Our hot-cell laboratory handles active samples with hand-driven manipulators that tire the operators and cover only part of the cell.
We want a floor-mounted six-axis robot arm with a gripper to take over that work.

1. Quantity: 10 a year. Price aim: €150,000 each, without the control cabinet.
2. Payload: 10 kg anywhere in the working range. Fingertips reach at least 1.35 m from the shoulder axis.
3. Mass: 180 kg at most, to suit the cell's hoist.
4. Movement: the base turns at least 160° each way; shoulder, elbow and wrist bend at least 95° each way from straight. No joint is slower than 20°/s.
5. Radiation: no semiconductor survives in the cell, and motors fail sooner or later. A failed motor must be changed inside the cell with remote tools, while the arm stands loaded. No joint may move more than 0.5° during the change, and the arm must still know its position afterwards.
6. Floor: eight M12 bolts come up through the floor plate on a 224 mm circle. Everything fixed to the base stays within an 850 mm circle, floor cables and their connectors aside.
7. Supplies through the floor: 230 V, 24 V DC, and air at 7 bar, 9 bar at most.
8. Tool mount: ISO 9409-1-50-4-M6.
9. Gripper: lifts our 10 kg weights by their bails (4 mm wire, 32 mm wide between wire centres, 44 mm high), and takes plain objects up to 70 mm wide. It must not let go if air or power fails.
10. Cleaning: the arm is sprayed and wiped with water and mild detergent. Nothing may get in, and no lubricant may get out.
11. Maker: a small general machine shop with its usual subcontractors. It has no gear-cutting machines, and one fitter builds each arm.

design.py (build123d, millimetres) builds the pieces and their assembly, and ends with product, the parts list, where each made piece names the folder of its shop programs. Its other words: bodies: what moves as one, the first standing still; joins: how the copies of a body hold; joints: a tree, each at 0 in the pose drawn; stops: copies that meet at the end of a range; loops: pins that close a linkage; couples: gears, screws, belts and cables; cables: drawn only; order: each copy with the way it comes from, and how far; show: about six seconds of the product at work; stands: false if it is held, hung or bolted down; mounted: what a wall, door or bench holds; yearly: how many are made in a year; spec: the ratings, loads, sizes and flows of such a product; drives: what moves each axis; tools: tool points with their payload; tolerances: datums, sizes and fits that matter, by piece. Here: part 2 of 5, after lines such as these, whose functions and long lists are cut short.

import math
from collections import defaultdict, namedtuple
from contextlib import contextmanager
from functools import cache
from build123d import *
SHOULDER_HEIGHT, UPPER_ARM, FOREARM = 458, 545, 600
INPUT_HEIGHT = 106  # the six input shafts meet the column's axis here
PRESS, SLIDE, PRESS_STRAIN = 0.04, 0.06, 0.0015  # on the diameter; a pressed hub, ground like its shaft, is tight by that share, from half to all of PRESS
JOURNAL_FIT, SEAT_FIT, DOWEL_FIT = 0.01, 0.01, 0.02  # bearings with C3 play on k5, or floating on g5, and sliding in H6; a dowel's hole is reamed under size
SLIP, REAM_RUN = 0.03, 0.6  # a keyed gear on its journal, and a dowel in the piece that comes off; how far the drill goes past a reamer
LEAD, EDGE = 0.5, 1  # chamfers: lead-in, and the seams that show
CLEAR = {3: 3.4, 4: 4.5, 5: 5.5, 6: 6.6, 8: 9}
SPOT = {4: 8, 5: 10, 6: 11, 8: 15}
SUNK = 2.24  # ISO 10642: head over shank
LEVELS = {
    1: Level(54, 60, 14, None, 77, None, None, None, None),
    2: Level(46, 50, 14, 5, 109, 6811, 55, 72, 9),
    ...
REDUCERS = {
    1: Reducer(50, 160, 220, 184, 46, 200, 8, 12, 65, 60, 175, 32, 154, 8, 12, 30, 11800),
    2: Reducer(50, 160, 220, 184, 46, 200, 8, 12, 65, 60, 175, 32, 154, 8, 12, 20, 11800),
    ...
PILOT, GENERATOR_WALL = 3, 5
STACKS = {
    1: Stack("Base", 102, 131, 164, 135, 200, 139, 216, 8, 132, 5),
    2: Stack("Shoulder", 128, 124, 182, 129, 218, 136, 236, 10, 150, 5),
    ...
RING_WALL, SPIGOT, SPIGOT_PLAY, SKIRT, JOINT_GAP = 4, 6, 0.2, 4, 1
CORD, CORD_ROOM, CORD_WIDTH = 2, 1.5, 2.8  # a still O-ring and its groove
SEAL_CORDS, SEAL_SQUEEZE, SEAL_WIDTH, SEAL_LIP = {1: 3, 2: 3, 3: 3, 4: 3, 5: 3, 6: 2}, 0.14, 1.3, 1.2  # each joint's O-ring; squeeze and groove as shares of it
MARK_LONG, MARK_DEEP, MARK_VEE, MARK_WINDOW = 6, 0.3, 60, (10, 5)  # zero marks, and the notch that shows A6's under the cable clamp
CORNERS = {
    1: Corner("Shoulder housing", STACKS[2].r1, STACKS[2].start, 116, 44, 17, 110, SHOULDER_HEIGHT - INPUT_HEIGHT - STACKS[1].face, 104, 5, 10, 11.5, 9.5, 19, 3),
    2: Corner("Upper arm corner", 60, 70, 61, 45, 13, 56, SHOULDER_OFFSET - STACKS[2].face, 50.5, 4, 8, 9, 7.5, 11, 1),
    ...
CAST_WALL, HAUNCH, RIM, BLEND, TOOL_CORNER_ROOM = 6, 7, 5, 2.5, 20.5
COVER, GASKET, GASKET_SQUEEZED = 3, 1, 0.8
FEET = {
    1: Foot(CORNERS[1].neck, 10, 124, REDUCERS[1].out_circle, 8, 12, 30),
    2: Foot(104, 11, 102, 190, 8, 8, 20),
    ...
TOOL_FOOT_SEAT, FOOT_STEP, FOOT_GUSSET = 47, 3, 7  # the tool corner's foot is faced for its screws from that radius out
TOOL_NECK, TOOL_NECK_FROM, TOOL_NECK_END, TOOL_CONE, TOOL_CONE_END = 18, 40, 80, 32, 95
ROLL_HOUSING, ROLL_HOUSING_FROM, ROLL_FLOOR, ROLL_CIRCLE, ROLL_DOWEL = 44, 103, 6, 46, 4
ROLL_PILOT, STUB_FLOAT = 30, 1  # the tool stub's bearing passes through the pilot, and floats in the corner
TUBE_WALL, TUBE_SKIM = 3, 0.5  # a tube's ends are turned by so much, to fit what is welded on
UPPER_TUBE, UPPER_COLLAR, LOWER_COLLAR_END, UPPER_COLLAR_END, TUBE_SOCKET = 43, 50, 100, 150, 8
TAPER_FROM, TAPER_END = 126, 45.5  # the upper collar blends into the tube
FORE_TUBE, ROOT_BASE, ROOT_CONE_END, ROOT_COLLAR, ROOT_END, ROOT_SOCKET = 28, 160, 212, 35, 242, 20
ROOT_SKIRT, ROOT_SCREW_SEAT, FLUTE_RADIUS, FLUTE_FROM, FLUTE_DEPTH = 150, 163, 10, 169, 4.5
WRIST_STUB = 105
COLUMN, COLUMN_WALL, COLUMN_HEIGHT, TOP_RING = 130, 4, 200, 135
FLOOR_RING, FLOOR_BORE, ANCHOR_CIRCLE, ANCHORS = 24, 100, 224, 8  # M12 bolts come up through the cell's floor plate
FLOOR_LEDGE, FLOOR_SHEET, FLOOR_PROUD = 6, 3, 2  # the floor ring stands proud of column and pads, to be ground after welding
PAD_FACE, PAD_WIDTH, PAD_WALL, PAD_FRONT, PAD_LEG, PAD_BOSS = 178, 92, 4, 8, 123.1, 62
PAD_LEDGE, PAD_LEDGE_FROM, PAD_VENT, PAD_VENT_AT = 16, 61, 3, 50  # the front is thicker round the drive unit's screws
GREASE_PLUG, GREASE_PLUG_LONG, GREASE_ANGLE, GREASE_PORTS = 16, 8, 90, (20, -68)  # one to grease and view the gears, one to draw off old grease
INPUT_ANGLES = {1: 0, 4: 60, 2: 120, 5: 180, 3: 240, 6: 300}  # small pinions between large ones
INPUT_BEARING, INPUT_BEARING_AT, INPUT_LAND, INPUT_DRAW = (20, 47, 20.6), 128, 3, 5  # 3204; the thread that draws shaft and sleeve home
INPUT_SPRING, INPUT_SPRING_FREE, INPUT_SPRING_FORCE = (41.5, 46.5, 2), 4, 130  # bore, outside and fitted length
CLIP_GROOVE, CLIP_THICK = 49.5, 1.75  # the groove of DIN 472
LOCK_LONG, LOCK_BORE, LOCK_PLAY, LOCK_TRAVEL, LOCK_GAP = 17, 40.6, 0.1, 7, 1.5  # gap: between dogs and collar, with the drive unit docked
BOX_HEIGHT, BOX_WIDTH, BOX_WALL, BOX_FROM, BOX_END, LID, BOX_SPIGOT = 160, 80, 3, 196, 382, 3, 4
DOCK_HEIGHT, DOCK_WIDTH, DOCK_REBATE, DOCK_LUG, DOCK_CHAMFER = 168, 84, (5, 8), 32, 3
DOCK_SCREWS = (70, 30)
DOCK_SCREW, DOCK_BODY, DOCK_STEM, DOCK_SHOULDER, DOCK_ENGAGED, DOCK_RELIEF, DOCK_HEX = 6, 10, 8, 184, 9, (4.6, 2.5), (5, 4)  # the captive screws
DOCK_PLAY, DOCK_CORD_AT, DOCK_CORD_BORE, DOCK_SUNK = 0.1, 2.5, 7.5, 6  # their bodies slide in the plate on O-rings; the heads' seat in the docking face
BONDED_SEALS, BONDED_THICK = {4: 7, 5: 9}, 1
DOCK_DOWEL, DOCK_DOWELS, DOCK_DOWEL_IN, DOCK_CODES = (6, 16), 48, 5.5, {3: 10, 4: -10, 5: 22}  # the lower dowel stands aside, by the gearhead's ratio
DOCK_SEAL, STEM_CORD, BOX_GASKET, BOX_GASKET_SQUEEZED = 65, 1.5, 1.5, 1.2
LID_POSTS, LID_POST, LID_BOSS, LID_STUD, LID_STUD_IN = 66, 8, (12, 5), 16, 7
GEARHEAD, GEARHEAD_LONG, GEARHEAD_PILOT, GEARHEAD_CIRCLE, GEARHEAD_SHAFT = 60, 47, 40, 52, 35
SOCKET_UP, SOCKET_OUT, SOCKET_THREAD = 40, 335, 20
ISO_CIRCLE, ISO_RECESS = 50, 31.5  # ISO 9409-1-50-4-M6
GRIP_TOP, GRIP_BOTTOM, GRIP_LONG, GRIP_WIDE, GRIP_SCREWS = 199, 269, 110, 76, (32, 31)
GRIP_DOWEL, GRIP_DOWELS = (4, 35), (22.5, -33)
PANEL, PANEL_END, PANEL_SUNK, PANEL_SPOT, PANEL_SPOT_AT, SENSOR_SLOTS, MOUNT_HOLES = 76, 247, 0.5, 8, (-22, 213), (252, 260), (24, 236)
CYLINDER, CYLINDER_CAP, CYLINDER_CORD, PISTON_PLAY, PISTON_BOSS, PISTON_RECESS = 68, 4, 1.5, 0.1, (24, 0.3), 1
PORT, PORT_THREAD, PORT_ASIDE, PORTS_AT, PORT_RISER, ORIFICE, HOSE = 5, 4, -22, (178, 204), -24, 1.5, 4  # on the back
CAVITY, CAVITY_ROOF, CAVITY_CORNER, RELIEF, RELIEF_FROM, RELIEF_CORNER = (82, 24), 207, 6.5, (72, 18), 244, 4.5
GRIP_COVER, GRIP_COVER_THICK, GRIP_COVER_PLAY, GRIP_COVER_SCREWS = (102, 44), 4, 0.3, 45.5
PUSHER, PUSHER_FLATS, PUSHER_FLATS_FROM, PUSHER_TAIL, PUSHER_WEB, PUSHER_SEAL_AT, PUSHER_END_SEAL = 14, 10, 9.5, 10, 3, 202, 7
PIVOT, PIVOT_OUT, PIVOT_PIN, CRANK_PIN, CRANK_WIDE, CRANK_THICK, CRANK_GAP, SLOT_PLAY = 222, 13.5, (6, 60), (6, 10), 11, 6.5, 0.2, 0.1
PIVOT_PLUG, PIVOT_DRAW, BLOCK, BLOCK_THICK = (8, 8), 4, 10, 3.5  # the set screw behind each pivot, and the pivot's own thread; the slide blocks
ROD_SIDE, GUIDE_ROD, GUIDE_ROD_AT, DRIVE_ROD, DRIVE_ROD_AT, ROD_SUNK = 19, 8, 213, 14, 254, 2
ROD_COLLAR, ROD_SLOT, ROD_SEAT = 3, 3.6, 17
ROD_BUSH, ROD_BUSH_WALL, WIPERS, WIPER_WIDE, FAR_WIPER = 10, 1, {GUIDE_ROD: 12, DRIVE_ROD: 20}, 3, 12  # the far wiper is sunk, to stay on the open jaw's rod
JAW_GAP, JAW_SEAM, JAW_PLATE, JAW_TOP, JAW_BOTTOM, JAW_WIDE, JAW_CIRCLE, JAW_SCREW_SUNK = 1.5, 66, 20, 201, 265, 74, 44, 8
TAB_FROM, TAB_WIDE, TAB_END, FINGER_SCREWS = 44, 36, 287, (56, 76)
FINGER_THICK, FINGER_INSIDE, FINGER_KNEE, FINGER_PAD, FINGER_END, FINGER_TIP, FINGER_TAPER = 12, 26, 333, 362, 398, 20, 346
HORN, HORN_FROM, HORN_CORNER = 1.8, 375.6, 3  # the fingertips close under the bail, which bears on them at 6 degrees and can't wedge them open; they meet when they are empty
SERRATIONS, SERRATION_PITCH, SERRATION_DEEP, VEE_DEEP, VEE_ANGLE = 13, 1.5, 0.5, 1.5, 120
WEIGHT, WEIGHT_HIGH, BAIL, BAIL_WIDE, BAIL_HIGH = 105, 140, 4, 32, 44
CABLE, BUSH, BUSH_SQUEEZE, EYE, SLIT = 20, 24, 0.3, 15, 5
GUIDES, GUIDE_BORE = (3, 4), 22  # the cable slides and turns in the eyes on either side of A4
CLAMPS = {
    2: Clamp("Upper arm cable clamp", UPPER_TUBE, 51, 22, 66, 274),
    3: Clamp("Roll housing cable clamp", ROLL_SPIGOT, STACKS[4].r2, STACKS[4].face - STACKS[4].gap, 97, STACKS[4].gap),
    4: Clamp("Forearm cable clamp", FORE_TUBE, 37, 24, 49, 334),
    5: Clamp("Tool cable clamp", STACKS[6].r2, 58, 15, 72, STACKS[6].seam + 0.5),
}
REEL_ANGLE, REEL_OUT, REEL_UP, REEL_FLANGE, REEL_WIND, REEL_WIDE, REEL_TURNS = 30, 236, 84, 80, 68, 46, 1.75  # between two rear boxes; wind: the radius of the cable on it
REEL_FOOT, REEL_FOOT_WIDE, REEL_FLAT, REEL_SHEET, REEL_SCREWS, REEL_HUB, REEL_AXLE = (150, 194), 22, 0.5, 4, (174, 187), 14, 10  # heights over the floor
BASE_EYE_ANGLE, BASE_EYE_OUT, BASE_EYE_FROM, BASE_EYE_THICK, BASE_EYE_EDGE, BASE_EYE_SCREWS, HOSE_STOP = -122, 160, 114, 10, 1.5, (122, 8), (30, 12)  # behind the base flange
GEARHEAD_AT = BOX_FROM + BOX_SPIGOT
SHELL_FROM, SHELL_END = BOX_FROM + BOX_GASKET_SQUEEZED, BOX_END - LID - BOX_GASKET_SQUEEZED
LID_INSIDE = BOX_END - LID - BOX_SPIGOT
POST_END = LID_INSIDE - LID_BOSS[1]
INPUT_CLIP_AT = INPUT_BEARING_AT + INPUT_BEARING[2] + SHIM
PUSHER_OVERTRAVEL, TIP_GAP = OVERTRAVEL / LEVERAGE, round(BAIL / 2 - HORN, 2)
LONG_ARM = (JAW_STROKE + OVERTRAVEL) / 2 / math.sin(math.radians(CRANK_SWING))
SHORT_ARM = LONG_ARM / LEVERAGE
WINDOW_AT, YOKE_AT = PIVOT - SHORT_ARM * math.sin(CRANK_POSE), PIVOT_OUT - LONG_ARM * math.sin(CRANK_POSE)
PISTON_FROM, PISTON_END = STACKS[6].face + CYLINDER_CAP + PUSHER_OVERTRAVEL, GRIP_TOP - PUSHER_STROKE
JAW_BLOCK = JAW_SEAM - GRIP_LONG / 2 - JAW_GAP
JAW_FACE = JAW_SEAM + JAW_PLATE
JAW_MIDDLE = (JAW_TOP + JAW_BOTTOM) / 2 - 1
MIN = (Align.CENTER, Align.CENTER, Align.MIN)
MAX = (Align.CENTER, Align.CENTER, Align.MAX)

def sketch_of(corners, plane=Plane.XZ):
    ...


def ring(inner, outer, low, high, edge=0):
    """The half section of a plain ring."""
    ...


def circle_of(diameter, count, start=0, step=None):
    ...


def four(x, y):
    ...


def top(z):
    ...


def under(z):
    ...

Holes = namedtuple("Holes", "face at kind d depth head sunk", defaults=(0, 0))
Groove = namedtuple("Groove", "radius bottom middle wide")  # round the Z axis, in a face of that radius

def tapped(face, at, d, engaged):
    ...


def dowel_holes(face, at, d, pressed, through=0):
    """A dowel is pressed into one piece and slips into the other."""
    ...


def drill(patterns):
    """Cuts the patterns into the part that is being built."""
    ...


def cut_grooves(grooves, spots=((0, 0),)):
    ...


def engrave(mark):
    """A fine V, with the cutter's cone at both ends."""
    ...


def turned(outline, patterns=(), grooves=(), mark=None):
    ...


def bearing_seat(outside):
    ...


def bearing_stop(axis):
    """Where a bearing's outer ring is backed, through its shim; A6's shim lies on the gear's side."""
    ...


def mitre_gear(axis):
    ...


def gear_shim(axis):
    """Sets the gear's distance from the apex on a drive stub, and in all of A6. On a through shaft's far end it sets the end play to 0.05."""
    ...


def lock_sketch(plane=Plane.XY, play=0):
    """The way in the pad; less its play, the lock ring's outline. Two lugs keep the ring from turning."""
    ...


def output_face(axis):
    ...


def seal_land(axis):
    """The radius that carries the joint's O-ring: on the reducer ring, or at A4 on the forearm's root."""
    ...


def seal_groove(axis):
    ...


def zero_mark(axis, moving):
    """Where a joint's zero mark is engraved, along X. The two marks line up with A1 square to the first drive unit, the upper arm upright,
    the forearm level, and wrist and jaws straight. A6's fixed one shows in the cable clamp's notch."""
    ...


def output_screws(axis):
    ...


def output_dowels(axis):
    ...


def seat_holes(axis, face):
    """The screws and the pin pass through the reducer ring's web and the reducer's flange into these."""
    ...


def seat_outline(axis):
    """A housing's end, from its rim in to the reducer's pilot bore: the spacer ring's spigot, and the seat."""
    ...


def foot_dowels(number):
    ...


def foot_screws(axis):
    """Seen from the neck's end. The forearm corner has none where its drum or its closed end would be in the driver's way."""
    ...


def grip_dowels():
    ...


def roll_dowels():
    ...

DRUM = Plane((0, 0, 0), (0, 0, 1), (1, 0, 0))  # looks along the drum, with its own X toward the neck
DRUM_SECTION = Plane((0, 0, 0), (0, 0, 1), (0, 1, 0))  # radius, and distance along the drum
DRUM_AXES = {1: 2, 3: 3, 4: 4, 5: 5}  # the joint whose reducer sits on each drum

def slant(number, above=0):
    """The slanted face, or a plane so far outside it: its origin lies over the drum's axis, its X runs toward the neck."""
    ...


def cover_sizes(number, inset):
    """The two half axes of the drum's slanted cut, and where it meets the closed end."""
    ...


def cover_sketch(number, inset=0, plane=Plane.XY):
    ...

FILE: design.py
@cache
def cover_screws(number):
    corner = CORNERS[number]
    long, wide, chord = cover_sizes(number, corner.inset)
    end = math.degrees(math.acos(chord / long))
    arc = Edge.make_ellipse(long, wide, start_angle=end, end_angle=360 - end)
    points = [arc.position_at(k / (corner.arc - 1)) for k in range(corner.arc)]
    return [(p.X, p.Y) for p in points] + [(chord, points[0].Y * (1 - 2 * (k + 1) / (corner.chord + 1))) for k in range(corner.chord)]


def drum_outlines(number):
    """Half sections of the drum and of the room in it."""
    c = CORNERS[number]
    inside, back = c.radius - CAST_WALL, CAST_WALL - c.flat
    if number == 2:
        throat = FEET[3].bore / 2
        end = [(c.radius, c.reach, LEAD), (0, c.reach)]
        room = [(inside, back), (inside, c.reach - 22), (c.throat, c.reach - 18), (c.throat, c.reach - PILOT - 2), (throat, c.reach - PILOT - 2), (throat, c.reach + 1), (0, c.reach + 1)]
    elif number == 6:
        level = LEVELS[6]
        seat, back = bearing_seat(level.outside), CAST_WALL - c.flat + 0.5
        end = [(c.radius, c.reach), (TOOL_NECK, TOOL_NECK_FROM), (TOOL_NECK, TOOL_NECK_END), (TOOL_CONE, TOOL_CONE_END), (TOOL_CONE, ROLL_HOUSING_FROM), (0, ROLL_HOUSING_FROM)]
        shoulder, recess = level.hub - STUB_FLOAT, ROLL_HOUSING_FROM - PILOT - LEAD
        room = [(TOOL_CORNER_ROOM, back), (TOOL_CORNER_ROOM, level.hub - 3), (seat - 1, level.hub - 3), (seat - 1, shoulder), (seat, shoulder), (seat, recess, LEAD), (ROLL_PILOT / 2, recess),
                (ROLL_PILOT / 2, ROLL_HOUSING_FROM + 1), (0, ROLL_HOUSING_FROM + 1)]
    else:
        axis = DRUM_AXES[number]
        *seat, (pilot, face, _) = seat_outline(axis)
        end = [(c.radius, c.reach, EDGE), *seat, (0, face)]
        room = [(inside, back), (inside, c.reach - HAUNCH), (inside - HAUNCH, c.reach), (pilot, c.reach), (pilot, face - LEAD), (pilot + LEAD + 1, face + 1), (0, face + 1)]
    return [(0, -c.flat), (c.radius, -c.flat), *end], [(0, back), *room]


def neck_outlines(number):
    """Half sections of the neck and of its bore. Its foot turns outward, inward, or is only the neck's end."""
    c, foot = CORNERS[number], FEET[number]
    back, bore = c.stem - foot.thick, foot.bore / 2
    if foot.radius > c.neck:
        seat = [(c.neck, back - FOOT_GUSSET), (TOOL_FOOT_SEAT, back - FOOT_STEP), (TOOL_FOOT_SEAT, back)] if number == 6 else [(c.neck, back)]
        outside = [*seat, (foot.radius, back), (foot.radius, c.stem)]
    else:
        outside = [(c.neck, c.stem)]
    step = back if bore < c.throat else c.stem - PILOT - 2
    room = [(c.throat, step), (bore, step), (bore, c.stem - LEAD), (bore + LEAD + 1, c.stem + 1), (0, c.stem + 1)]
    return [(0, 0), (c.neck, 0), *outside, (0, c.stem)], [(0, 0), (c.throat, 0), *room]


def foot_holes(number):
    c, foot, face = CORNERS[number], FEET[number], top(CORNERS[number].stem)
    inward = foot.bore / 2 < c.throat
    if foot.radius > c.neck or inward:
        return [Holes(face, foot_screws(number), "drill", CLEAR[foot.screw], foot.thick), dowel_holes(face, foot_dowels(number), foot.screw, False, foot.thick if inward else 0)]
    return tube_end_holes(number, face)


def tube_end_holes(number, face):
    """Where a link tube's flange is screwed on."""
    foot = FEET[number]
    return [tapped(face, foot_screws(number), foot.screw, foot.long - foot.thick), dowel_holes(face, foot_dowels(number), foot.screw, True)]


def drum_holes(number):
    if number == 2:
        return tube_end_holes(3, DRUM.offset(CORNERS[2].reach))
    if number == 6:
        face = DRUM.offset(ROLL_HOUSING_FROM)
        return [tapped(face, circle_of(ROLL_CIRCLE, 6), 5, ROLL_FLOOR), dowel_holes(face, roll_dowels(), ROLL_DOWEL, True)]
    return seat_holes(DRUM_AXES[number], DRUM.offset(STACKS[DRUM_AXES[number]].seat))


def rim_holes(number):
    return tapped(slant(number), cover_screws(number), CORNERS[number].screw, CORNERS[number].long - COVER - GASKET_SQUEEZED)


def foot_outline(neck):
    """The part of a neck's half section that lies beyond its plain length."""
    return [(0, neck[2][1]), *neck[2:]]


def corner_shell(number, drum, neck, stock=0):
    with BuildPart() as shell:
        revolve(sketch_of(drum, DRUM_SECTION), Axis.X)
        revolve(sketch_of(neck), Axis.Z)
        split(bisect_by=slant(number, stock), keep=Keep.BOTTOM)
        if number == 6:  # its foot reaches past the slant, to seat all six screws and both dowels; its gusset is the blend
            revolve(sketch_of(foot_outline(neck)), Axis.Z)
        else:
            fillet(shell.edges().filter_by(GeomType.BSPLINE), BLEND)
    return shell.part


def corner_room(number, drum, neck, beyond=1):
    """The gears' room. It leaves a lip under the cover, which only the small tool corner does without."""
    lip = CORNERS[number].lip
    with BuildPart() as room:
        revolve(sketch_of(drum, DRUM_SECTION), Axis.X)
        revolve(sketch_of(neck), Axis.Z)
        if lip:
            split(bisect_by=slant(number, -lip), keep=Keep.BOTTOM)
            extrude(cover_sketch(number, CORNERS[number].inset + RIM, slant(number, -lip)), lip + beyond)
    return room.part


def corner_housing(number):
    (drum, drum_room), (neck, neck_room) = drum_outlines(number), neck_outlines(number)
    with BuildPart() as housing:
        add(corner_shell(number, drum, neck))
        add(corner_room(number, drum_room, neck_room), mode=Mode.SUBTRACT)
        drill([*drum_holes(number), *foot_holes(number), rim_holes(number)])
    return housing.part


def cover_holes(number, thick):
    return Holes(top(thick), cover_screws(number), "drill", CLEAR[CORNERS[number].screw], thick)


def slanted_cover(number):
    with BuildPart() as cover:
        extrude(cover_sketch(number), COVER)
        drill([cover_holes(number, COVER)])
    return cover.part


def cover_gasket(number):
    """Cut from sheet"""
    with BuildPart() as gasket:
        extrude(cover_sketch(number), GASKET)
        extrude(cover_sketch(number, CORNERS[number].inset + RIM), GASKET, mode=Mode.SUBTRACT)
        drill([cover_holes(number, GASKET)])
    return gasket.part


# ================================================================ link tubes, each end measured from its own corner
# The faces, pilots, bearing seats and holes of the flanges and the collar are cut after welding.
def lower_flange_outline():
    level, foot, face = LEVELS[3], FEET[3], CORNERS[2].reach
    pilot, seat, socket, floor = (foot.bore - SLIDE) / 2, bearing_seat(level.outside), UPPER_TUBE - TUBE_SKIM + SLIDE, LOWER_COLLAR_END - TUBE_SOCKET
    return [(pilot - 6, face - PILOT), (pilot, face - PILOT, LEAD), (pilot, face), (foot.radius, face, LEAD), (foot.radius, face + foot.thick, LEAD), (UPPER_COLLAR, face + foot.thick),
            (UPPER_COLLAR, LOWER_COLLAR_END, EDGE), (socket, LOWER_COLLAR_END, LEAD), (socket, floor), (seat - 1.5, floor), (seat - 1.5, bearing_stop(3)), (seat, bearing_stop(3)),
            (seat, level.hub, LEAD), (pilot - 6, level.hub)]


def upper_flange_outline():
    level, foot, face = LEVELS[3], FEET[3], CORNERS[3].stem
    pilot, seat, socket, floor = (foot.bore - SLIDE) / 2, bearing_seat(level.outside), UPPER_TUBE - TUBE_SKIM + SLIDE, UPPER_COLLAR_END - TUBE_SOCKET
    return [(seat, level.hub, LEAD), (seat + RING_WALL, level.hub, LEAD), (seat + RING_WALL, face - PILOT), (pilot, face - PILOT, LEAD), (pilot, face), (foot.radius, face, LEAD),
            (foot.radius, face + foot.thick, LEAD), (UPPER_COLLAR, face + foot.thick), (UPPER_COLLAR, TAPER_FROM), (TAPER_END, UPPER_COLLAR_END), (socket, UPPER_COLLAR_END, LEAD), (socket, floor),
            (UPPER_TUBE - TUBE_WALL, floor), (UPPER_TUBE - TUBE_WALL, face + PILOT), (seat - 1.5, face + PILOT), (seat - 1.5, bearing_stop(3)), (seat, bearing_stop(3))]


def tube_flange_holes(number, face):
    foot = FEET[number]
    return [Holes(under(face), foot_screws(number), "drill", CLEAR[foot.screw], foot.thick), dowel_holes(under(face), foot_dowels(number), foot.screw, False)]


def make_upper_arm_lower_flange():
    return turned(lower_flange_outline(), tube_flange_holes(3, CORNERS[2].reach))


def make_upper_arm_top_flange():
    return turned(upper_flange_outline(), tube_flange_holes(3, CORNERS[3].stem))


def upper_tube_outline():
    low, high, bore, fit, long = LOWER_COLLAR_END - TUBE_SOCKET, UPPER_ARM - UPPER_COLLAR_END + TUBE_SOCKET, UPPER_TUBE - TUBE_WALL, UPPER_TUBE - TUBE_SKIM, TUBE_SOCKET + LEAD
    return [(bore, low), (fit, low, 0.3), (fit, low + long), (UPPER_TUBE, low + long), (UPPER_TUBE, high - long), (fit, high - long), (fit, high, 0.3), (bore, high)]


def make_upper_arm_tube():
    return turned(upper_tube_outline())


def fore_tube_outline():
    low, high, bore, fit = ROOT_END - ROOT_SOCKET, FOREARM - WRIST_STUB, FORE_TUBE - TUBE_WALL, FORE_TUBE - TUBE_SKIM
    return [(bore, low), (fit, low, 0.3), (fit, ROOT_END + LEAD), (FORE_TUBE, ROOT_END + LEAD), (FORE_TUBE, high), (bore + TUBE_SKIM, high), (bore + TUBE_SKIM, high - RING_WALL - LEAD), (bore, high - RING_WALL - LEAD)]


def make_forearm_tube():
    return turned(fore_tube_outline())


def root_outline():
    base, recess, out, socket, floor = STACKS[4].r3, (REDUCERS[4].output + SLIDE) / 2, output_face(4), FORE_TUBE - TUBE_SKIM + SLIDE, ROOT_END - ROOT_SOCKET
    return [(recess, ROOT_SKIRT, LEAD), (seal_land(4), ROOT_SKIRT, LEAD), (seal_land(4), ROOT_BASE, LEAD), (base, ROOT_BASE), (ROOT_COLLAR, ROOT_CONE_END), (ROOT_COLLAR, ROOT_END, EDGE), (socket, ROOT_END, LEAD), (socket, floor),
            (FORE_TUBE - TUBE_WALL, floor), (FORE_TUBE - TUBE_WALL, ROOT_CONE_END), (ROOT_COLLAR, out), (recess, out)]


def root_holes():
    screw, above = REDUCERS[4].out_screw, ROOT_CONE_END
    return [Holes(top(above), output_screws(4), "counterbore", CLEAR[screw], above - output_face(4), SPOT[screw], above - ROOT_SCREW_SEAT),
            dowel_holes(under(output_face(4)), output_dowels(4), screw, True)]


def flute_ends():
    """The centres (radius, z) at the two ends of a flute between two ribs."""
    cone = STACKS[4].r3 + (ROOT_COLLAR - STACKS[4].r3) * (FLUTE_FROM - ROOT_BASE) / (ROOT_CONE_END - ROOT_BASE)
    return (cone + FLUTE_RADIUS - FLUTE_DEPTH, FLUTE_FROM), (ROOT_COLLAR + FLUTE_RADIUS + 0.2, ROOT_CONE_END)


def root_flute():
    low, high = (Vector(r, 0, z) for r, z in flute_ends())
    with BuildPart() as flute:
        with BuildSketch(Plane(low, high - low, (0, 1, 0))):
            with Locations(((high - low).length / 2, 0)):
                SlotCenterToCenter((high - low).length, 2 * FLUTE_RADIUS)
            split(bisect_by=Plane.XZ)
        revolve(axis=Axis(low, high - low))
    return flute.part


def make_forearm_root():
    count = REDUCERS[4].out_count
    with BuildPart() as root:
        revolve(sketch_of(root_outline()), Axis.Z)
        with PolarLocations(0, count, 180 / count):
            add(root_flute(), mode=Mode.SUBTRACT)
        cut_grooves([seal_groove(4)])
        drill(root_holes())
        engrave(zero_mark(4, True))
    return root.part


def collar_outline():
    level, foot, face = LEVELS[5], FEET[5], CORNERS[5].stem
    pilot, seat, spigot = (foot.bore - SLIDE) / 2, bearing_seat(level.outside), FORE_TUBE - TUBE_WALL + TUBE_SKIM - SLIDE
    return [(seat, level.hub, LEAD), (seat + RING_WALL, level.hub, LEAD), (seat + RING_WALL, face - PILOT), (pilot, face - PILOT, LEAD), (pilot, face), (foot.radius, face, 0.3),
            (foot.radius, face + foot.thick, 0.3), (FORE_TUBE, face + foot.thick), (FORE_TUBE, WRIST_STUB), (spigot, WRIST_STUB), (spigot, WRIST_STUB + RING_WALL, LEAD), (spigot - TUBE_WALL, WRIST_STUB + RING_WALL),
            (spigot - TUBE_WALL, face + PILOT), (seat - 1.5, face + PILOT), (seat - 1.5, bearing_stop(5)), (seat, bearing_stop(5))]


def make_forearm_collar():
    return turned(collar_outline(), tube_flange_holes(5, CORNERS[5].stem))


# ================================================================ pedestal, measured from where the input shafts meet
# After welding, the floor ring's underside is ground, the top ring's seat and pilot are ground from that, and the pads are bored from these, so that all seven axes meet in one apex.
FLOOR, COLUMN_FOOT, COLUMN_TOP = -INPUT_HEIGHT, FLOOR_PROUD - INPUT_HEIGHT, COLUMN_HEIGHT - INPUT_HEIGHT


def radial(angle):
    """Z points outward along an input shaft, X points up."""
    return Plane((0, 0, 0), (0, 0, 1), (math.cos(math.radians(angle)), math.sin(math.radians(angle)), 0))


def column_outline():
    return ring(COLUMN - COLUMN_WALL, COLUMN, COLUMN_FOOT, COLUMN_TOP, 0.3)


def column_ports():
    return [Holes(radial(angle).offset(COLUMN), [(0, 0)], "drill", PAD_BOSS + 0.2, 3 * COLUMN_WALL) for angle in INPUT_ANGLES.values()]


def column_holes():
    """A vent from each pad's hollow into the gears' room, and the grease ports between two pads at the back"""
    vents = [Holes(radial(angle).offset(COLUMN), [(PAD_VENT_AT, 0)], "drill", PAD_VENT, COLUMN_WALL + 1) for angle in INPUT_ANGLES.values()]
    return [*vents, Holes(radial(GREASE_ANGLE).offset(COLUMN), [(z, 0) for z in GREASE_PORTS], "tap through", GREASE_PLUG, COLUMN_WALL + 1)]

def reel_flat():
    """The seat of the hose reel's foot"""
    low, high = (FLOOR + z for z in REEL_FOOT)
    with BuildSketch(radial(REEL_ANGLE).offset(COLUMN - REEL_FLAT)) as flat:
        with Locations(((low + high) / 2, 0)):
            Rectangle(high - low + 2 * LEAD, 2 * REEL_FOOT_WIDE)
    return flat.sketch


def reel_holes():
    return Holes(radial(REEL_ANGLE).offset(COLUMN - REEL_FLAT), [(FLOOR + z, 0) for z in REEL_SCREWS], "tap through", 5, COLUMN_WALL)


def make_column():
    with BuildPart() as column:
        revolve(sketch_of(column_outline()), Axis.Z)
        extrude(reel_flat(), 2 * REEL_FLAT, mode=Mode.SUBTRACT)
        drill([*column_ports(), *column_holes(), reel_holes()])
    return column.part


def floor_ring_outline():
    outside, high, ledge = COLUMN - COLUMN_WALL - 0.1, FLOOR + FLOOR_RING, FLOOR + FLOOR_LEDGE
    return [(FLOOR_BORE - FLOOR_LEDGE, FLOOR, LEAD), (outside, FLOOR, LEAD), (outside, high, LEAD), (FLOOR_BORE, high, LEAD), (FLOOR_BORE, ledge), (FLOOR_BORE - FLOOR_LEDGE, ledge)]


def anchor_holes():
    return [tapped(under(FLOOR), circle_of(ANCHOR_CIRCLE, ANCHORS, 180 / ANCHORS), 12, 12)]


def make_floor_ring():
    return turned(floor_ring_outline(), anchor_holes())


def floor_sheet_sketch():
    with BuildSketch() as sheet:
        Circle(FLOOR_BORE - 0.6)
    return sheet.sketch


def make_floor_sheet():
    """Closes the gears' room from below"""
    with BuildPart() as sheet:
        extrude(floor_sheet_sketch(), FLOOR_SHEET)
    return sheet.part


def top_ring_outline():
    spigot, start = COLUMN - COLUMN_WALL - 0.1, STACKS[1].start
    return [(spigot - 6, COLUMN_TOP - PILOT), (spigot, COLUMN_TOP - PILOT, LEAD), (spigot, COLUMN_TOP), (TOP_RING, COLUMN_TOP, EDGE), (TOP_RING, start, 3), *seat_outline(1),
            (REDUCERS[1].pilot / 2, start), (spigot - 12, start), (spigot - 6, start - 6)]


def make_top_ring():
    return turned(top_ring_outline(), seat_holes(1, top(STACKS[1].seat)))


def pad_pocket(plane=Plane.XY, upper=COLUMN_TOP - PAD_WALL):
    lower = COLUMN_FOOT + PAD_WALL
    with BuildSketch(plane) as pocket:
        with Locations(((lower + upper) / 2, 0)):
            RectangleRounded(upper - lower, PAD_WIDTH - 2 * PAD_WALL, 6)
        Circle(PAD_BOSS / 2, mode=Mode.SUBTRACT)
    return pocket.sketch


def pad_bore():
    """The input bearing slides in it, between a spring on the shoulder behind and a shim on the retaining ring in front."""
    seat, shoulder, groove_end = bearing_seat(INPUT_BEARING[1]), INPUT_BEARING_AT - INPUT_SPRING[2], INPUT_CLIP_AT + CLIP_THICK + 0.1
    bore = INPUT_BEARING[1] / 2 - INPUT_LAND
    return [(0, PAD_LEG), (bore, PAD_LEG), (bore, shoulder), (seat, shoulder), (seat, INPUT_CLIP_AT), (CLIP_GROOVE / 2, INPUT_CLIP_AT), (CLIP_GROOVE / 2, groove_end), (seat, groove_end),
            (seat, PAD_FACE - LEAD), (seat + LEAD, PAD_FACE), (0, PAD_FACE)]


def dock_screws():
    return [(DOCK_SCREWS[0], side * DOCK_SCREWS[1]) for side in (1, -1)]


def dock_dowels(*ratios):
    return [(DOCK_DOWELS, 0), *((-DOCK_DOWELS, DOCK_CODES[ratio]) for ratio in ratios)]


def pad_holes():
    """All are blind. Only one of the three lower holes gets a dowel."""
    return [tapped(top(PAD_FACE), dock_screws(), DOCK_SCREW, DOCK_ENGAGED), Holes(top(PAD_FACE), dock_dowels(*DOCK_CODES), "ream blind", DOCK_DOWEL[0] - DOWEL_FIT, DOCK_DOWEL_IN)]


def make_pad():
    """Its end walls follow the column, and it is welded all round; its boss enters the column's port."""
    with BuildPart() as pad:
        with Locations(((COLUMN_FOOT + COLUMN_TOP) / 2, 0, PAD_LEG)):
            Box(COLUMN_TOP - COLUMN_FOOT, PAD_WIDTH, PAD_FACE - PAD_LEG, align=MIN)
        Cylinder(COLUMN, 2 * COLUMN_HEIGHT, rotation=(0, 90, 0), mode=Mode.SUBTRACT)
        extrude(pad_pocket(top(PAD_LEG)), PAD_FACE - PAD_LEDGE - PAD_LEG, mode=Mode.SUBTRACT)
        extrude(pad_pocket(top(PAD_LEG), PAD_LEDGE_FROM), PAD_FACE - PAD_FRONT - PAD_LEG, mode=Mode.SUBTRACT)
        with Locations((0, 0, PAD_LEG)):
            Cylinder(PAD_BOSS / 2, PAD_FACE - PAD_LEG, align=MIN)
        revolve(sketch_of(pad_bore()), Axis.Z, mode=Mode.SUBTRACT)
        extrude(lock_sketch(top(PAD_FACE)), -LOCK_LONG - EDGE, mode=Mode.SUBTRACT)
        drill(pad_holes())
    return pad.part


# ================================================================ drive boxes: each is closed and sealed on the bench, and docked by two captive screws
def lid_posts():
    return [(side * LID_POSTS, 0) for side in (1, -1)]


def box_spigot(plane=Plane.XY):
    with BuildSketch(plane) as spigot:
        RectangleRounded(BOX_HEIGHT - 2 * BOX_WALL - 0.4, BOX_WIDTH - 2 * BOX_WALL - 0.4, 2)
    return spigot.sketch


def dock_rebates(plane=Plane.XY):
    """Finger room along both edges, on either side of a lug."""
    wide = DOCK_REBATE[0]
    with BuildSketch(plane) as rebates:
        with Locations(*four((DOCK_HEIGHT + DOCK_LUG) / 2, DOCK_WIDTH / 2 + wide)):
            RectangleRounded(DOCK_HEIGHT, 4 * wide, wide + 0.5)
    return rebates.sketch


def dock_holes(ratio):
    """From the docking face. Each screw's head there has a bonded seal under it."""
    thick, face, sunk = GEARHEAD_AT - PAD_FACE, under(PAD_FACE), DOCK_SUNK + BONDED_THICK
    return [Holes(face, dock_screws(), "drill", CLEAR[DOCK_SCREW], DOCK_SHOULDER - PAD_FACE), Holes(face, lid_posts(), "counterbore", CLEAR[4], thick, SPOT[4], sunk),
            Holes(face, [(x, -y) for x, y in dock_dowels(ratio)], "ream blind", DOCK_DOWEL[0] + SLIDE, DOCK_DOWEL[1] - DOCK_DOWEL_IN + LEAD),
            Holes(face, circle_of(GEARHEAD_CIRCLE, 4, 45), "counterbore", CLEAR[5], thick, SPOT[5], sunk)]


def captive_screw_bores():
    """Long enough to keep a screw's O-ring when the screw is backed right out."""
    bore = DOCK_BODY + DOCK_PLAY
    return Holes(top(GEARHEAD_AT), dock_screws(), "bore", bore, GEARHEAD_AT - DOCK_SHOULDER, bore + 2 * LEAD)


def gearhead_seat():
    """The pilot's bore, with a rebate for the O-ring under the gearhead's face."""
    return Holes(top(GEARHEAD_AT), [(0, 0)], "counterbore", GEARHEAD_PILOT, GEARHEAD_AT - PAD_FACE, GEARHEAD_PILOT + 2 * (STEM_CORD + LEAD), 0.8 * STEM_CORD)


def dock_groove():
    """Its inner and outer radius; the O-ring is stretched a little, so that it stays with the unit."""
    return DOCK_SEAL / 2 + 0.2, DOCK_SEAL / 2 + 0.2 + CORD_WIDTH


def docking_plate(ratio):
    """Its lower dowel hole lets it seat only upright, and on a pad that wants that ratio."""
    with BuildPart() as plate:
        with Locations((0, 0, PAD_FACE)):
            Box(DOCK_HEIGHT, DOCK_WIDTH, BOX_FROM - PAD_FACE, align=MIN)
        chamfer(plate.faces().sort_by(Axis.Z)[0].edges().filter_by(Axis.Y), DOCK_CHAMFER)
        extrude(box_spigot(top(BOX_FROM)), BOX_SPIGOT)
        extrude(dock_rebates(top(PAD_FACE)), DOCK_REBATE[1], mode=Mode.SUBTRACT)
        revolve(sketch_of(ring(*dock_groove(), PAD_FACE, PAD_FACE + CORD_ROOM)), Axis.Z, mode=Mode.SUBTRACT)
        drill([gearhead_seat(), captive_screw_bores(), *dock_holes(ratio)])
    return plate.part


def make_docking_plate():
    return docking_plate(3)


def make_docking_plate_4_to_1():
    return docking_plate(4)


def make_docking_plate_5_to_1():
    return docking_plate(5)


def captive_screw_outline():
    tip, stem, step = PAD_FACE - DOCK_ENGAGED, (DOCK_STEM - SLIDE) / 2, LID_INSIDE - DOCK_ENGAGED - LEAD
    return [(0, tip), (DOCK_SCREW / 2, tip, 0.8), (DOCK_SCREW / 2, DOCK_SHOULDER), (DOCK_BODY / 2, DOCK_SHOULDER), (DOCK_BODY / 2, step), (stem, step), (stem, BOX_END, LEAD), (0, BOX_END)]


def captive_screw_relief():
    return Groove(DOCK_SCREW / 2, DOCK_RELIEF[0] / 2, DOCK_SHOULDER - DOCK_RELIEF[1] / 2, DOCK_RELIEF[1])


def captive_screw_groove():
    return Groove(DOCK_BODY / 2, (DOCK_BODY + DOCK_PLAY) / 2 - 0.8 * STEM_CORD, DOCK_SHOULDER + DOCK_CORD_AT, 2)


def captive_screw_socket():
    return Holes(top(BOX_END), [(0, 0)], "spot", DOCK_HEX[0] - 0.1, DOCK_HEX[1] + 1.5)


def make_captive_screw():
    """Its shoulder draws the docking plate onto the pad. It is turned from outside the lid, and can back out only by its thread's length."""
    with BuildPart() as screw:
        revolve(sketch_of(captive_screw_outline()), Axis.Z)
        cut_grooves([captive_screw_relief(), captive_screw_groove()])
        drill([captive_screw_socket()])
        with BuildSketch(top(BOX_END)):
            RegularPolygon(DOCK_HEX[0] / 2, 6, major_radius=False)
        extrude(amount=-DOCK_HEX[1], mode=Mode.SUBTRACT)
    return screw.part


def box_wall(plane=Plane.XY):
    with BuildSketch(plane) as wall:
        Rectangle(BOX_HEIGHT, BOX_WIDTH)
        Rectangle(BOX_HEIGHT - 2 * BOX_WALL, BOX_WIDTH - 2 * BOX_WALL, mode=Mode.SUBTRACT)
    return wall.sketch


def make_box_gasket():
    """One at each end of the shell; the posts set how far they are squeezed"""
    with BuildPart() as gasket:
        extrude(box_wall(), BOX_GASKET)
    return gasket.part


SOCKET = Plane((SOCKET_UP, -BOX_WIDTH / 2, SOCKET_OUT), (1, 0, 0), (0, -1, 0))


def shell_holes():
    return [Holes(SOCKET, [(0, 0)], "tap through", SOCKET_THREAD, BOX_WALL)]


def make_box_shell():
    with BuildPart() as shell:
        extrude(box_wall(top(SHELL_FROM)), SHELL_END - SHELL_FROM)
        drill(shell_holes())
    return shell.part


def lid_post_outline():
    return ring(0, LID_POST / 2, GEARHEAD_AT, POST_END, LEAD)


def lid_post_holes():
    return [tapped(face, [(0, 0)], 4, LID_STUD - LID_STUD_IN) for face in (under(GEARHEAD_AT), top(POST_END))]


def make_lid_post():
    """Ties the lid to the docking plate"""
    return turned(lid_post_outline(), lid_post_holes())


def lid_holes():
    return [tapped(under(POST_END), lid_posts(), 4, LID_STUD_IN), Holes(top(BOX_END), dock_screws(), "ream", DOCK_STEM, LID + BOX_SPIGOT)]


def stem_groove():
    """For the O-ring round a captive screw's stem."""
    return Groove(DOCK_STEM / 2, DOCK_STEM / 2 + 0.8 * STEM_CORD, (LID_INSIDE + BOX_END) / 2, 2)


def make_box_lid():
    with BuildPart() as lid:
        with Locations((0, 0, BOX_END)):
            Box(BOX_HEIGHT, BOX_WIDTH, LID, align=MAX)
        extrude(box_spigot(top(BOX_END - LID)), -BOX_SPIGOT)
        with Locations(*[(x, y, POST_END) for x, y in lid_posts()]):
            Cylinder(LID_BOSS[0] / 2, LID_BOSS[1], align=MIN)
        drill(lid_holes())
        cut_grooves([stem_groove()], dock_screws())
    return lid.part


# ================================================================ gripper: Z down the tool axis, the jaws along X
# An air piston draws the pusher up to close. Two bell cranks turn its stroke into that of the jaws, through bronze blocks in cross slots at both their ends.
def side_face(side, y):
    return Plane((0, side * y, 0), (1, 0, 0), (0, side, 0))


def on_side(side, points):
    """Points (x, z) as they lie on a side face."""
    return [(x, -side * z) for x, z in points]


def end_face(x, way=1):
    return Plane((x, 0, 0), (0, 1, 0), (way, 0, 0))


def on_end(points, way=1):
    """Points (y, z) as they lie on an end face."""
    return [(y, way * z) for y, z in points]


OWN_RODS = ((GUIDE_ROD, ROD_SIDE, GUIDE_ROD_AT), (DRIVE_ROD, -ROD_SIDE, DRIVE_ROD_AT))  # diameter, y and z


def rod_bores():
    """Reamed right through, so that each rod's two bushes lie in line."""
    return [Holes(end_face(GRIP_LONG / 2), on_end([(y, z), (-y, z)]), "ream", d + 2 * ROD_BUSH_WALL, GRIP_LONG) for d, y, z in OWN_RODS]


def wiper_seats(way):
    """At one end of the body, for the rods of that side's jaw and of the other."""
    face = end_face(way * GRIP_LONG / 2, way)
    return [Holes(face, on_end([(side * y, z)], way), "spot", WIPERS[d], sunk) for d, y, z in OWN_RODS for side, sunk in ((way, WIPER_WIDE), (-way, FAR_WIPER + WIPER_WIDE))]


def air_port(y, z, reach):
    """A fitting's thread in the back, and the orifice behind it."""
    face, at = side_face(-1, y), on_side(-1, [(PORT_ASIDE, z)])
    return [tapped(face, at, PORT, PORT_THREAD), Holes(face, at, "spot", ORIFICE, reach)]


def pivots():
    """On the back. Each slips in behind a set screw, and is drawn out again by its own thread."""
    return on_side(-1, [(PIVOT_OUT, PIVOT), (-PIVOT_OUT, PIVOT)])


def panel_holes(side):
    y = GRIP_WIDE / 2 - PANEL_SUNK
    face = side_face(side, y)
    mounts = tapped(face, on_side(side, [(k * MOUNT_HOLES[0], MOUNT_HOLES[1]) for k in (1, -1)]), 4, 4.5)
    if side > 0:
        return [mounts, Holes(face, on_side(side, [PANEL_SPOT_AT]), "spot", PANEL_SPOT, PANEL_SUNK)]
    plugs = tapped(face, pivots(), *PIVOT_PLUG)
    return [mounts, plugs, Holes(face, pivots(), "ream blind", PIVOT_PIN[0] + SLIP, PIVOT_PLUG[1] + PIVOT_PIN[1]), *air_port(y, PORTS_AT[1], y + PORT_RISER + ORIFICE)]


def body_top_holes():
    """The pusher's bore, the air's way up under the piston, and the dowels' holes."""
    face = under(GRIP_TOP)
    return [Holes(face, [(0, 0)], "ream", PUSHER, CAVITY_ROOF - GRIP_TOP), Holes(face, [(PORT_ASIDE, -PORT_RISER)], "spot", 2, PORTS_AT[1] - GRIP_TOP + ORIFICE),
            dowel_holes(face, [(x, -y) for x, y in grip_dowels()], GRIP_DOWEL[0], False)]


def grip_cover_screws():
    return [(side * GRIP_COVER_SCREWS, 0) for side in (1, -1)]


def body_bottom_holes():
    return [Holes(top(GRIP_BOTTOM), four(*GRIP_SCREWS), "counterbore", CLEAR[5], GRIP_BOTTOM - GRIP_TOP, SPOT[5], 4), tapped(top(GRIP_BOTTOM - GRIP_COVER_THICK), grip_cover_screws(), 4, 8)]


def pusher_groove():
    return Groove(PUSHER / 2, PUSHER / 2 + CORD * (1 - SEAL_SQUEEZE) - SLIDE / 2, PUSHER_SEAL_AT, CORD_WIDTH)


def gripper_cavity(plane=Plane.XY):
    with BuildSketch(plane) as cavity:
        RectangleRounded(*CAVITY, CAVITY_CORNER)
    return cavity.sketch


def pin_reliefs(plane=Plane.XY):
    """Room for each crank's pin along its whole arc, and on its way in from below."""
    with BuildSketch(plane) as reliefs:
        with Locations(*[(side * (CAVITY[0] - RELIEF[0]) / 2, -side * RELIEF[1] / 2) for side in (1, -1)]):
            RectangleRounded(*RELIEF, RELIEF_CORNER)
    return reliefs.sketch


def grip_cover_sketch(plane=Plane.XY, play=0):
    with BuildSketch(plane) as outline:
        RectangleRounded(GRIP_COVER[0] - play, GRIP_COVER[1] - play, CAVITY_CORNER)
    return outline.sketch


def gripper_panel(side):
    """The sunk panel on a side face; it runs out at the top."""
    with BuildSketch(side_face(side, GRIP_WIDE / 2)) as panel:
        with Locations(*on_side(side, [(0, GRIP_TOP)])):
            RectangleRounded(PANEL, 2 * (PANEL_END - GRIP_TOP), 3.5)
    return panel.sketch


def make_gripper_body():
    """Closed on top, where it is the cylinder's lower cover; the cranks go in from below."""
    with BuildPart() as body:
        with Locations((0, 0, GRIP_TOP)):
            Box(GRIP_LONG, GRIP_WIDE, GRIP_BOTTOM - GRIP_TOP, align=MIN)
        for pocket, floor in ((grip_cover_sketch, GRIP_BOTTOM - GRIP_COVER_THICK), (pin_reliefs, RELIEF_FROM), (gripper_cavity, CAVITY_ROOF)):
            extrude(pocket(top(GRIP_BOTTOM)), floor - GRIP_BOTTOM, mode=Mode.SUBTRACT)
        for side in (1, -1):
            extrude(gripper_panel(side), -PANEL_SUNK, mode=Mode.SUBTRACT)
            with BuildSketch(side_face(side, GRIP_WIDE / 2)):
                with Locations(*on_side(side, [(0, z) for z in SENSOR_SLOTS])):
                    SlotOverall(PANEL, 3)
            extrude(amount=-2, mode=Mode.SUBTRACT)
            drill(wiper_seats(side) + panel_holes(side))
        drill(rod_bores() + body_top_holes() + body_bottom_holes())
        cut_grooves([pusher_groove()])
    return body.part


def grip_cover_holes():
    return [Holes(top(GRIP_BOTTOM), grip_cover_screws(), "countersink", CLEAR[4], GRIP_COVER_THICK, SUNK * 4)]


def make_gripper_cover():
    """Bedded on sealant"""
    with BuildPart() as cover:
        extrude(grip_cover_sketch(top(GRIP_BOTTOM), GRIP_COVER_PLAY), -GRIP_COVER_THICK)
        drill(grip_cover_holes())
    return cover.part


def cylinder_bore():
    """With a lead-in for the piston, behind the rebate for the O-ring that seals it to the body. At the body's panels 1.5 of land stays outside the rebate."""
    r, cap, rebate = CYLINDER / 2, STACKS[6].face + CYLINDER_CAP, GRIP_TOP - 0.8 * CYLINDER_CORD
    return [(0, cap), (r, cap), (r, rebate, 0.3), (r + CYLINDER_CORD + LEAD, rebate), (r + CYLINDER_CORD + LEAD, GRIP_TOP), (0, GRIP_TOP)]


def cylinder_holes():
    high = GRIP_TOP - STACKS[6].face
    return [Holes(top(GRIP_TOP), four(*GRIP_SCREWS), "drill", CLEAR[5], high), dowel_holes(top(GRIP_TOP), grip_dowels(), GRIP_DOWEL[0], True, high)]


def cylinder_port():
    return air_port(GRIP_WIDE / 2, PORTS_AT[0], 14)


def cylinder_sketch(plane=Plane.XY):
    with BuildSketch(plane) as outline:
        Rectangle(GRIP_WIDE, GRIP_WIDE)
        chamfer(outline.vertices(), EDGE)
    return outline.sketch


def make_gripper_actuator():
    """The air cylinder, between the tool flange and the body. Its pilot fits ISO 9409-1-50-4-M6."""
    low, pilot = STACKS[6].face, (ISO_RECESS - SLIDE) / 2
    with BuildPart() as cylinder:
        extrude(cylinder_sketch(top(low)), GRIP_TOP - low)
        revolve(sketch_of([(0, low - PILOT), (pilot, low - PILOT, LEAD), (pilot, low), (0, low)]), Axis.Z)
        revolve(sketch_of(cylinder_bore()), Axis.Z, mode=Mode.SUBTRACT)
        drill(cylinder_holes() + cylinder_port())
    return cylinder.part


def piston_outline():
    """A boss on each face ends the stroke, and lets the air spread."""
    r, boss, high = (CYLINDER - PISTON_PLAY) / 2, PISTON_BOSS[0] / 2, PISTON_BOSS[1]
    return [(0, PISTON_FROM), (boss, PISTON_FROM), (boss, PISTON_FROM + high), (r, PISTON_FROM + high, 0.2), (r, PISTON_END - high, 0.2), (boss, PISTON_END - high), (boss, PISTON_END), (0, PISTON_END)]


def piston_groove():
    return Groove((CYLINDER - PISTON_PLAY) / 2, CYLINDER / 2 - CORD * (1 - SEAL_SQUEEZE), (PISTON_FROM + PISTON_END) / 2, CORD_WIDTH)


def piston_holes():
    return [Holes(top(PISTON_END), [(0, 0)], "spot", PUSHER, PISTON_RECESS), Holes(under(PISTON_FROM), [(0, 0)], "countersink", CLEAR[5], PISTON_END - PISTON_FROM, SUNK * 5)]


def make_gripper_piston():
    return turned(piston_outline(), piston_holes(), [piston_groove()])


def pusher_outline():
    return ring(0, (PUSHER - SLIDE) / 2, PISTON_END - PISTON_RECESS, WINDOW_AT + PUSHER_TAIL, LEAD)


def pusher_thread():
    return tapped(under(PISTON_END - PISTON_RECESS), [(0, 0)], 5, 11.5)


def pusher_end_groove():
    """Inner and outer radius, and depth. Its O-ring bears on the piston, and shuts the way past the screw from one chamber to the other."""
    return PUSHER_END_SEAL / 2, PUSHER_END_SEAL / 2 + CYLINDER_CORD + LEAD, 0.8 * CYLINDER_CORD


def make_gripper_pusher():
    """Each crank's block lies in a cross slot in one of its flats, so the two load it along its axis only"""
    (inner, outer, deep), end = pusher_end_groove(), PISTON_END - PISTON_RECESS
    with BuildPart() as pusher:
        revolve(sketch_of(pusher_outline()), Axis.Z)
        revolve(sketch_of(ring(inner, outer, end, end + deep)), Axis.Z, mode=Mode.SUBTRACT)
        with Locations(*[(0, side * PUSHER_FLATS, WINDOW_AT - PUSHER_FLATS_FROM) for side in (1, -1)]):
            Box(PUSHER, PUSHER_FLATS, PUSHER_FLATS_FROM + PUSHER_TAIL, align=MIN, mode=Mode.SUBTRACT)
        with Locations(*[(0, side * (PUSHER_WEB + PUSHER_FLATS) / 2, WINDOW_AT) for side in (1, -1)]):
            Box(PUSHER, PUSHER_FLATS, BLOCK + SLOT_PLAY, mode=Mode.SUBTRACT)
        drill([pusher_thread()])
    return pusher.part


def slide_block_hole():
    return dowel_holes(top(BLOCK_THICK), [(0, 0)], CRANK_PIN[0], False, BLOCK_THICK)


def make_slide_block():
    """Turns on a crank's pin and bears flat in its slot. It is the part that wears"""
    with BuildPart() as block:
        Box(BLOCK, BLOCK, BLOCK_THICK, align=MIN)
        drill([slide_block_hole()])
    return block.part


def jaw_screws():
    return [(y, JAW_MIDDLE + z) for y, z in circle_of(JAW_CIRCLE, 4)]


def passing_rods(x, depth):
    return [Holes(end_face(x), on_end([(-y, z)]), "drill", d + 0.5, depth) for d, y, z in OWN_RODS]


def jaw_block_holes():
    face = end_face(JAW_SEAM)
    own = [Holes(face, on_end([(y, z)]), "ream", d, JAW_BLOCK, d + ROD_COLLAR + 0.5, ROD_COLLAR) for d, y, z in OWN_RODS]
    return [*own, *passing_rods(JAW_SEAM, JAW_BLOCK), Holes(face, on_end(jaw_screws()), "tap through", 5, JAW_BLOCK)]


def make_jaw_block():
    with BuildPart() as block:
        with Locations((JAW_SEAM - JAW_BLOCK / 2, 0, JAW_TOP)):
            Box(JAW_BLOCK, JAW_WIDE, JAW_BOTTOM - JAW_TOP, align=MIN)
        drill(jaw_block_holes())
    return block.part


def rod_seats():
    """The jaw's moment goes into its rods over this depth."""
    return [Holes(end_face(JAW_SEAM, -1), on_end([(y, z)], -1), "bore", d, ROD_SEAT + LEAD) for d, y, z in OWN_RODS]


def jaw_plate_holes():
    return [*passing_rods(JAW_FACE, JAW_PLATE), Holes(end_face(JAW_FACE), on_end(jaw_screws()), "counterbore", CLEAR[5], JAW_PLATE, 9, JAW_SCREW_SUNK),
            tapped(top(TAB_END), [(x, 0) for x in FINGER_SCREWS], 5, 9.5)]


def jaw_plate_sketch(plane):
    """Seen along the rods: the plate, and the tab under it."""
    with BuildSketch(plane) as outline:
        with Locations((0, JAW_TOP)):
            Rectangle(JAW_WIDE, JAW_BOTTOM - JAW_TOP, align=(Align.CENTER, Align.MIN))
            Rectangle(TAB_WIDE, TAB_END - JAW_TOP, align=(Align.CENTER, Align.MIN))
        fillet([v for v in outline.vertices() if abs(v.Y - JAW_BOTTOM) < 1 and abs(v.X) < TAB_WIDE / 2 + 1], 6)
    return outline.sketch


def make_jaw_plate():
    with BuildPart() as plate:
        extrude(jaw_plate_sketch(end_face(TAB_FROM)), JAW_FACE - TAB_FROM)
        with Locations((JAW_SEAM, 0, GRIP_BOTTOM + 2)):
            Box(GRIP_LONG, GRIP_WIDE, GRIP_BOTTOM, align=(Align.MAX, Align.CENTER, Align.MAX), mode=Mode.SUBTRACT)
        drill(rod_seats() + jaw_plate_holes())
    return plate.part


def rod_outline(d):
    """From its seat in the jaw plate and its collar, which the jaw block holds, through the body into the other jaw."""
    r, seat, collar, end = (d - SLIDE) / 2, (d + PRESS) / 2, (d + ROD_COLLAR) / 2, ROD_SEAT + JAW_SEAM + JAW_FACE - ROD_SUNK
    return [(0, 0), (seat, 0, LEAD), (seat, ROD_SEAT), (collar, ROD_SEAT), (collar, ROD_SEAT + ROD_COLLAR), (r, ROD_SEAT + ROD_COLLAR), (r, end, LEAD), (0, end)]


def make_guide_rod():
    return turned(rod_outline(GUIDE_ROD))


def make_drive_rod():
    """The bell crank's block works in its cross slot"""
    with BuildPart() as rod:
        revolve(sketch_of(rod_outline(DRIVE_ROD)), Axis.Z)
        with Locations((DRIVE_ROD / 2 - ROD_SLOT, 0, ROD_SEAT + JAW_SEAM - YOKE_AT)):
            Box(ROD_SLOT, DRIVE_ROD, BLOCK + SLOT_PLAY, align=(Align.MIN, Align.CENTER, Align.CENTER), mode=Mode.SUBTRACT)
    return rod.part


CRANK_HUB = CAVITY[1] - 2 * CRANK_GAP


def crank_sketch(plane=Plane.XY):
    """The short arm lies along X, the long one along Y."""
    with BuildSketch(plane) as outline:
        with Locations((SHORT_ARM / 2, 0)):
            SlotCenterToCenter(SHORT_ARM, CRANK_WIDE)
        with Locations((0, LONG_ARM / 2)):
            SlotCenterToCenter(LONG_ARM, CRANK_WIDE, rotation=90)
        fillet([v for v in outline.vertices() if math.dist((v.X, v.Y), (CRANK_WIDE / 2, CRANK_WIDE / 2)) < 0.1], 4.5)
    return outline.sketch


def crank_holes():
    return [Holes(top(CRANK_HUB), [(0, 0)], "ream", PIVOT_PIN[0] + SLIDE, CRANK_HUB), dowel_holes(top(CRANK_THICK), [(SHORT_ARM, 0), (0, LONG_ARM)], CRANK_PIN[0], True, CRANK_THICK)]


def make_bell_crank():
    """Its hub spans the cavity, so that it can't cock on its pivot"""
    with BuildPart() as crank:
        extrude(crank_sketch(), CRANK_THICK)
        Cylinder(CRANK_WIDE / 2, CRANK_HUB, align=MIN)
        drill(crank_holes())
    return crank.part


def finger_sketch(plane, pad=BAIL / 2):
    foot, back = TAB_END + FINGER_THICK, FINGER_INSIDE + FINGER_THICK
    pad_from = FINGER_PAD + (BAIL / 2 - pad) * (FINGER_PAD - FINGER_KNEE) / (FINGER_INSIDE - BAIL / 2)
    with BuildSketch(plane) as outline:
        Polygon((JAW_FACE, TAB_END), (JAW_FACE, foot), (back, foot), (back, FINGER_KNEE + 7), (BAIL / 2 + 3, FINGER_END), (pad, FINGER_END), (pad, pad_from),
                (FINGER_INSIDE, FINGER_KNEE), (FINGER_INSIDE, TAB_END), align=None)
        fillet([v for v in outline.vertices() if math.dist((v.X, v.Y), (back, foot)) < 0.1 or math.dist((v.X, v.Y), (FINGER_INSIDE, FINGER_KNEE)) < 0.1], 4.5)
    return outline.sketch


def finger_taper():
    """The finger seen from its gripping side: (y, z)."""
    half = [(TAB_WIDE / 2, TAB_END), (TAB_WIDE / 2, FINGER_TAPER), (FINGER_TIP / 2, FINGER_END)]
    return half + [(-y, z) for y, z in half[::-1]]


def horn_sketch():
    """Stands on the pad and fits into the bail, so that the weight hangs by shape."""
    with BuildSketch(Plane.YZ.offset(BAIL / 2)) as horn:
        with Locations((0, HORN_FROM)):
            Rectangle(FINGER_TIP - 2, FINGER_END - HORN_FROM, align=(Align.CENTER, Align.MIN))
        fillet(horn.vertices().group_by(Axis.Y)[0], HORN_CORNER)
    return horn.sketch


def serrations():
    return [FINGER_END - (k + 1) * SERRATION_PITCH for k in range(SERRATIONS)]

def notch(at, deep, angle):
    """A V in the horn's face: (x, and across the V)."""
    face, half = TIP_GAP, deep * math.tan(math.radians(angle / 2))
    return [(face, at - half), (face + deep, at), (face, at + half)]


def finger_holes():
    return [Holes(top(TAB_END + FINGER_THICK), [(x, 0) for x in FINGER_SCREWS], "counterbore", CLEAR[5], FINGER_THICK, SPOT[5], 5.5)]


def make_finger():
    with BuildPart() as finger:
        extrude(finger_sketch(Plane.XZ), TAB_WIDE / 2, both=True)
        extrude(sketch_of(finger_taper(), Plane.YZ), JAW_FACE, both=True, mode=Mode.INTERSECT)
        extrude(horn_sketch(), -HORN)
        for z in serrations():  # they bite on plain parts, and the V centres round ones
            extrude(sketch_of(notch(z, SERRATION_DEEP, 90)), FINGER_TIP, both=True, mode=Mode.SUBTRACT)
        extrude(sketch_of(notch(0, VEE_DEEP, VEE_ANGLE), top(FINGER_KNEE)), FINGER_END, dir=(0, 0, 1), mode=Mode.SUBTRACT)
        drill(finger_holes())
    return finger.part


# ================================================================ cable clamps
def clamp_sketch(number, plane=Plane.XY):
    """A band and an eye, without their bores."""
    clamp = CLAMPS[number]
    with BuildSketch(plane) as outline:
        Circle(clamp.outside)
        with Locations((clamp.eye / 2, 0)):
            SlotCenterToCenter(clamp.eye, 2 * EYE)
        fillet([v for v in outline.vertices() if abs(abs(v.Y) - EYE) < 0.01 and abs(math.hypot(v.X, v.Y) - clamp.outside) < 0.01], 5.5)
    return outline.sketch


def clamp_screw_at(number):
    clamp = CLAMPS[number]
    return (clamp.bore + clamp.eye - BUSH / 2) / 2 + 0.3, clamp.wide / 2


def clamp_holes(number):
    at, reach = on_side(1, [clamp_screw_at(number)]), 2 * EYE
    return [Holes(side_face(1, reach), at, "counterbore", CLEAR[4], reach, SPOT[4], reach - 7), Holes(side_face(1, 0), at, "tap", 4, 10.5)]


def cable_clamp(number):
    """One screw across the slit draws both the band and the eye shut."""
    clamp = CLAMPS[number]
    with BuildPart() as band:
        extrude(clamp_sketch(number), clamp.wide)
        with BuildSketch():
            Circle(clamp.bore)
            with Locations((clamp.eye, 0)):
                Circle(BUSH / 2)
            Rectangle(clamp.eye, SLIT, align=(Align.MIN, Align.CENTER))
        extrude(amount=clamp.wide, mode=Mode.SUBTRACT)
        if number == 5:  # over A6's zero mark
            with Locations((0, clamp.bore, clamp.wide)):
                Box(MARK_WINDOW[0], clamp.bore, MARK_WINDOW[1], align=MAX, mode=Mode.SUBTRACT)
        drill(clamp_holes(number))
    return band.part


def base_eye_screws():
    return [(BASE_EYE_SCREWS[0], side * BASE_EYE_SCREWS[1]) for side in (1, -1)]


def base_eye_sketch(plane=Plane.XY):
    with BuildSketch(plane) as outline:
        with Locations((BASE_EYE_OUT, 0)):
            Circle(EYE)
            Rectangle(BASE_EYE_OUT - BASE_EYE_FROM, 2 * EYE, align=(Align.MAX, Align.CENTER))
    return outline.sketch


def base_eye_holes():
    return Holes(top(BASE_EYE_THICK), base_eye_screws(), "drill", CLEAR[5], BASE_EYE_THICK)


def make_base_cable_eye():
    """Takes the cable round with A1, and bears the reel's pull on the hose stop"""
    with BuildPart() as eye:
        extrude(base_eye_sketch(), BASE_EYE_THICK)
        with Locations((BASE_EYE_OUT, 0)):
            Hole(GUIDE_BORE / 2)
        chamfer([edge for edge in eye.edges().filter_by(GeomType.CIRCLE) if abs(edge.radius - GUIDE_BORE / 2) < 0.01], BASE_EYE_EDGE)
        drill([base_eye_holes()])
    return eye.part


# ================================================================ the pieces of each family
def make_mitre_gear_54():
    return mitre_gear(1)


def make_mitre_gear_46():
    return mitre_gear(2)


def make_mitre_gear_38():
    return mitre_gear(3)


def make_mitre_gear_30():
    return mitre_gear(4)


def make_mitre_gear_22():
    return mitre_gear(5)


def make_mitre_gear_14():
    return mitre_gear(6)


def make_gear_shim_60():
    return gear_shim(1)
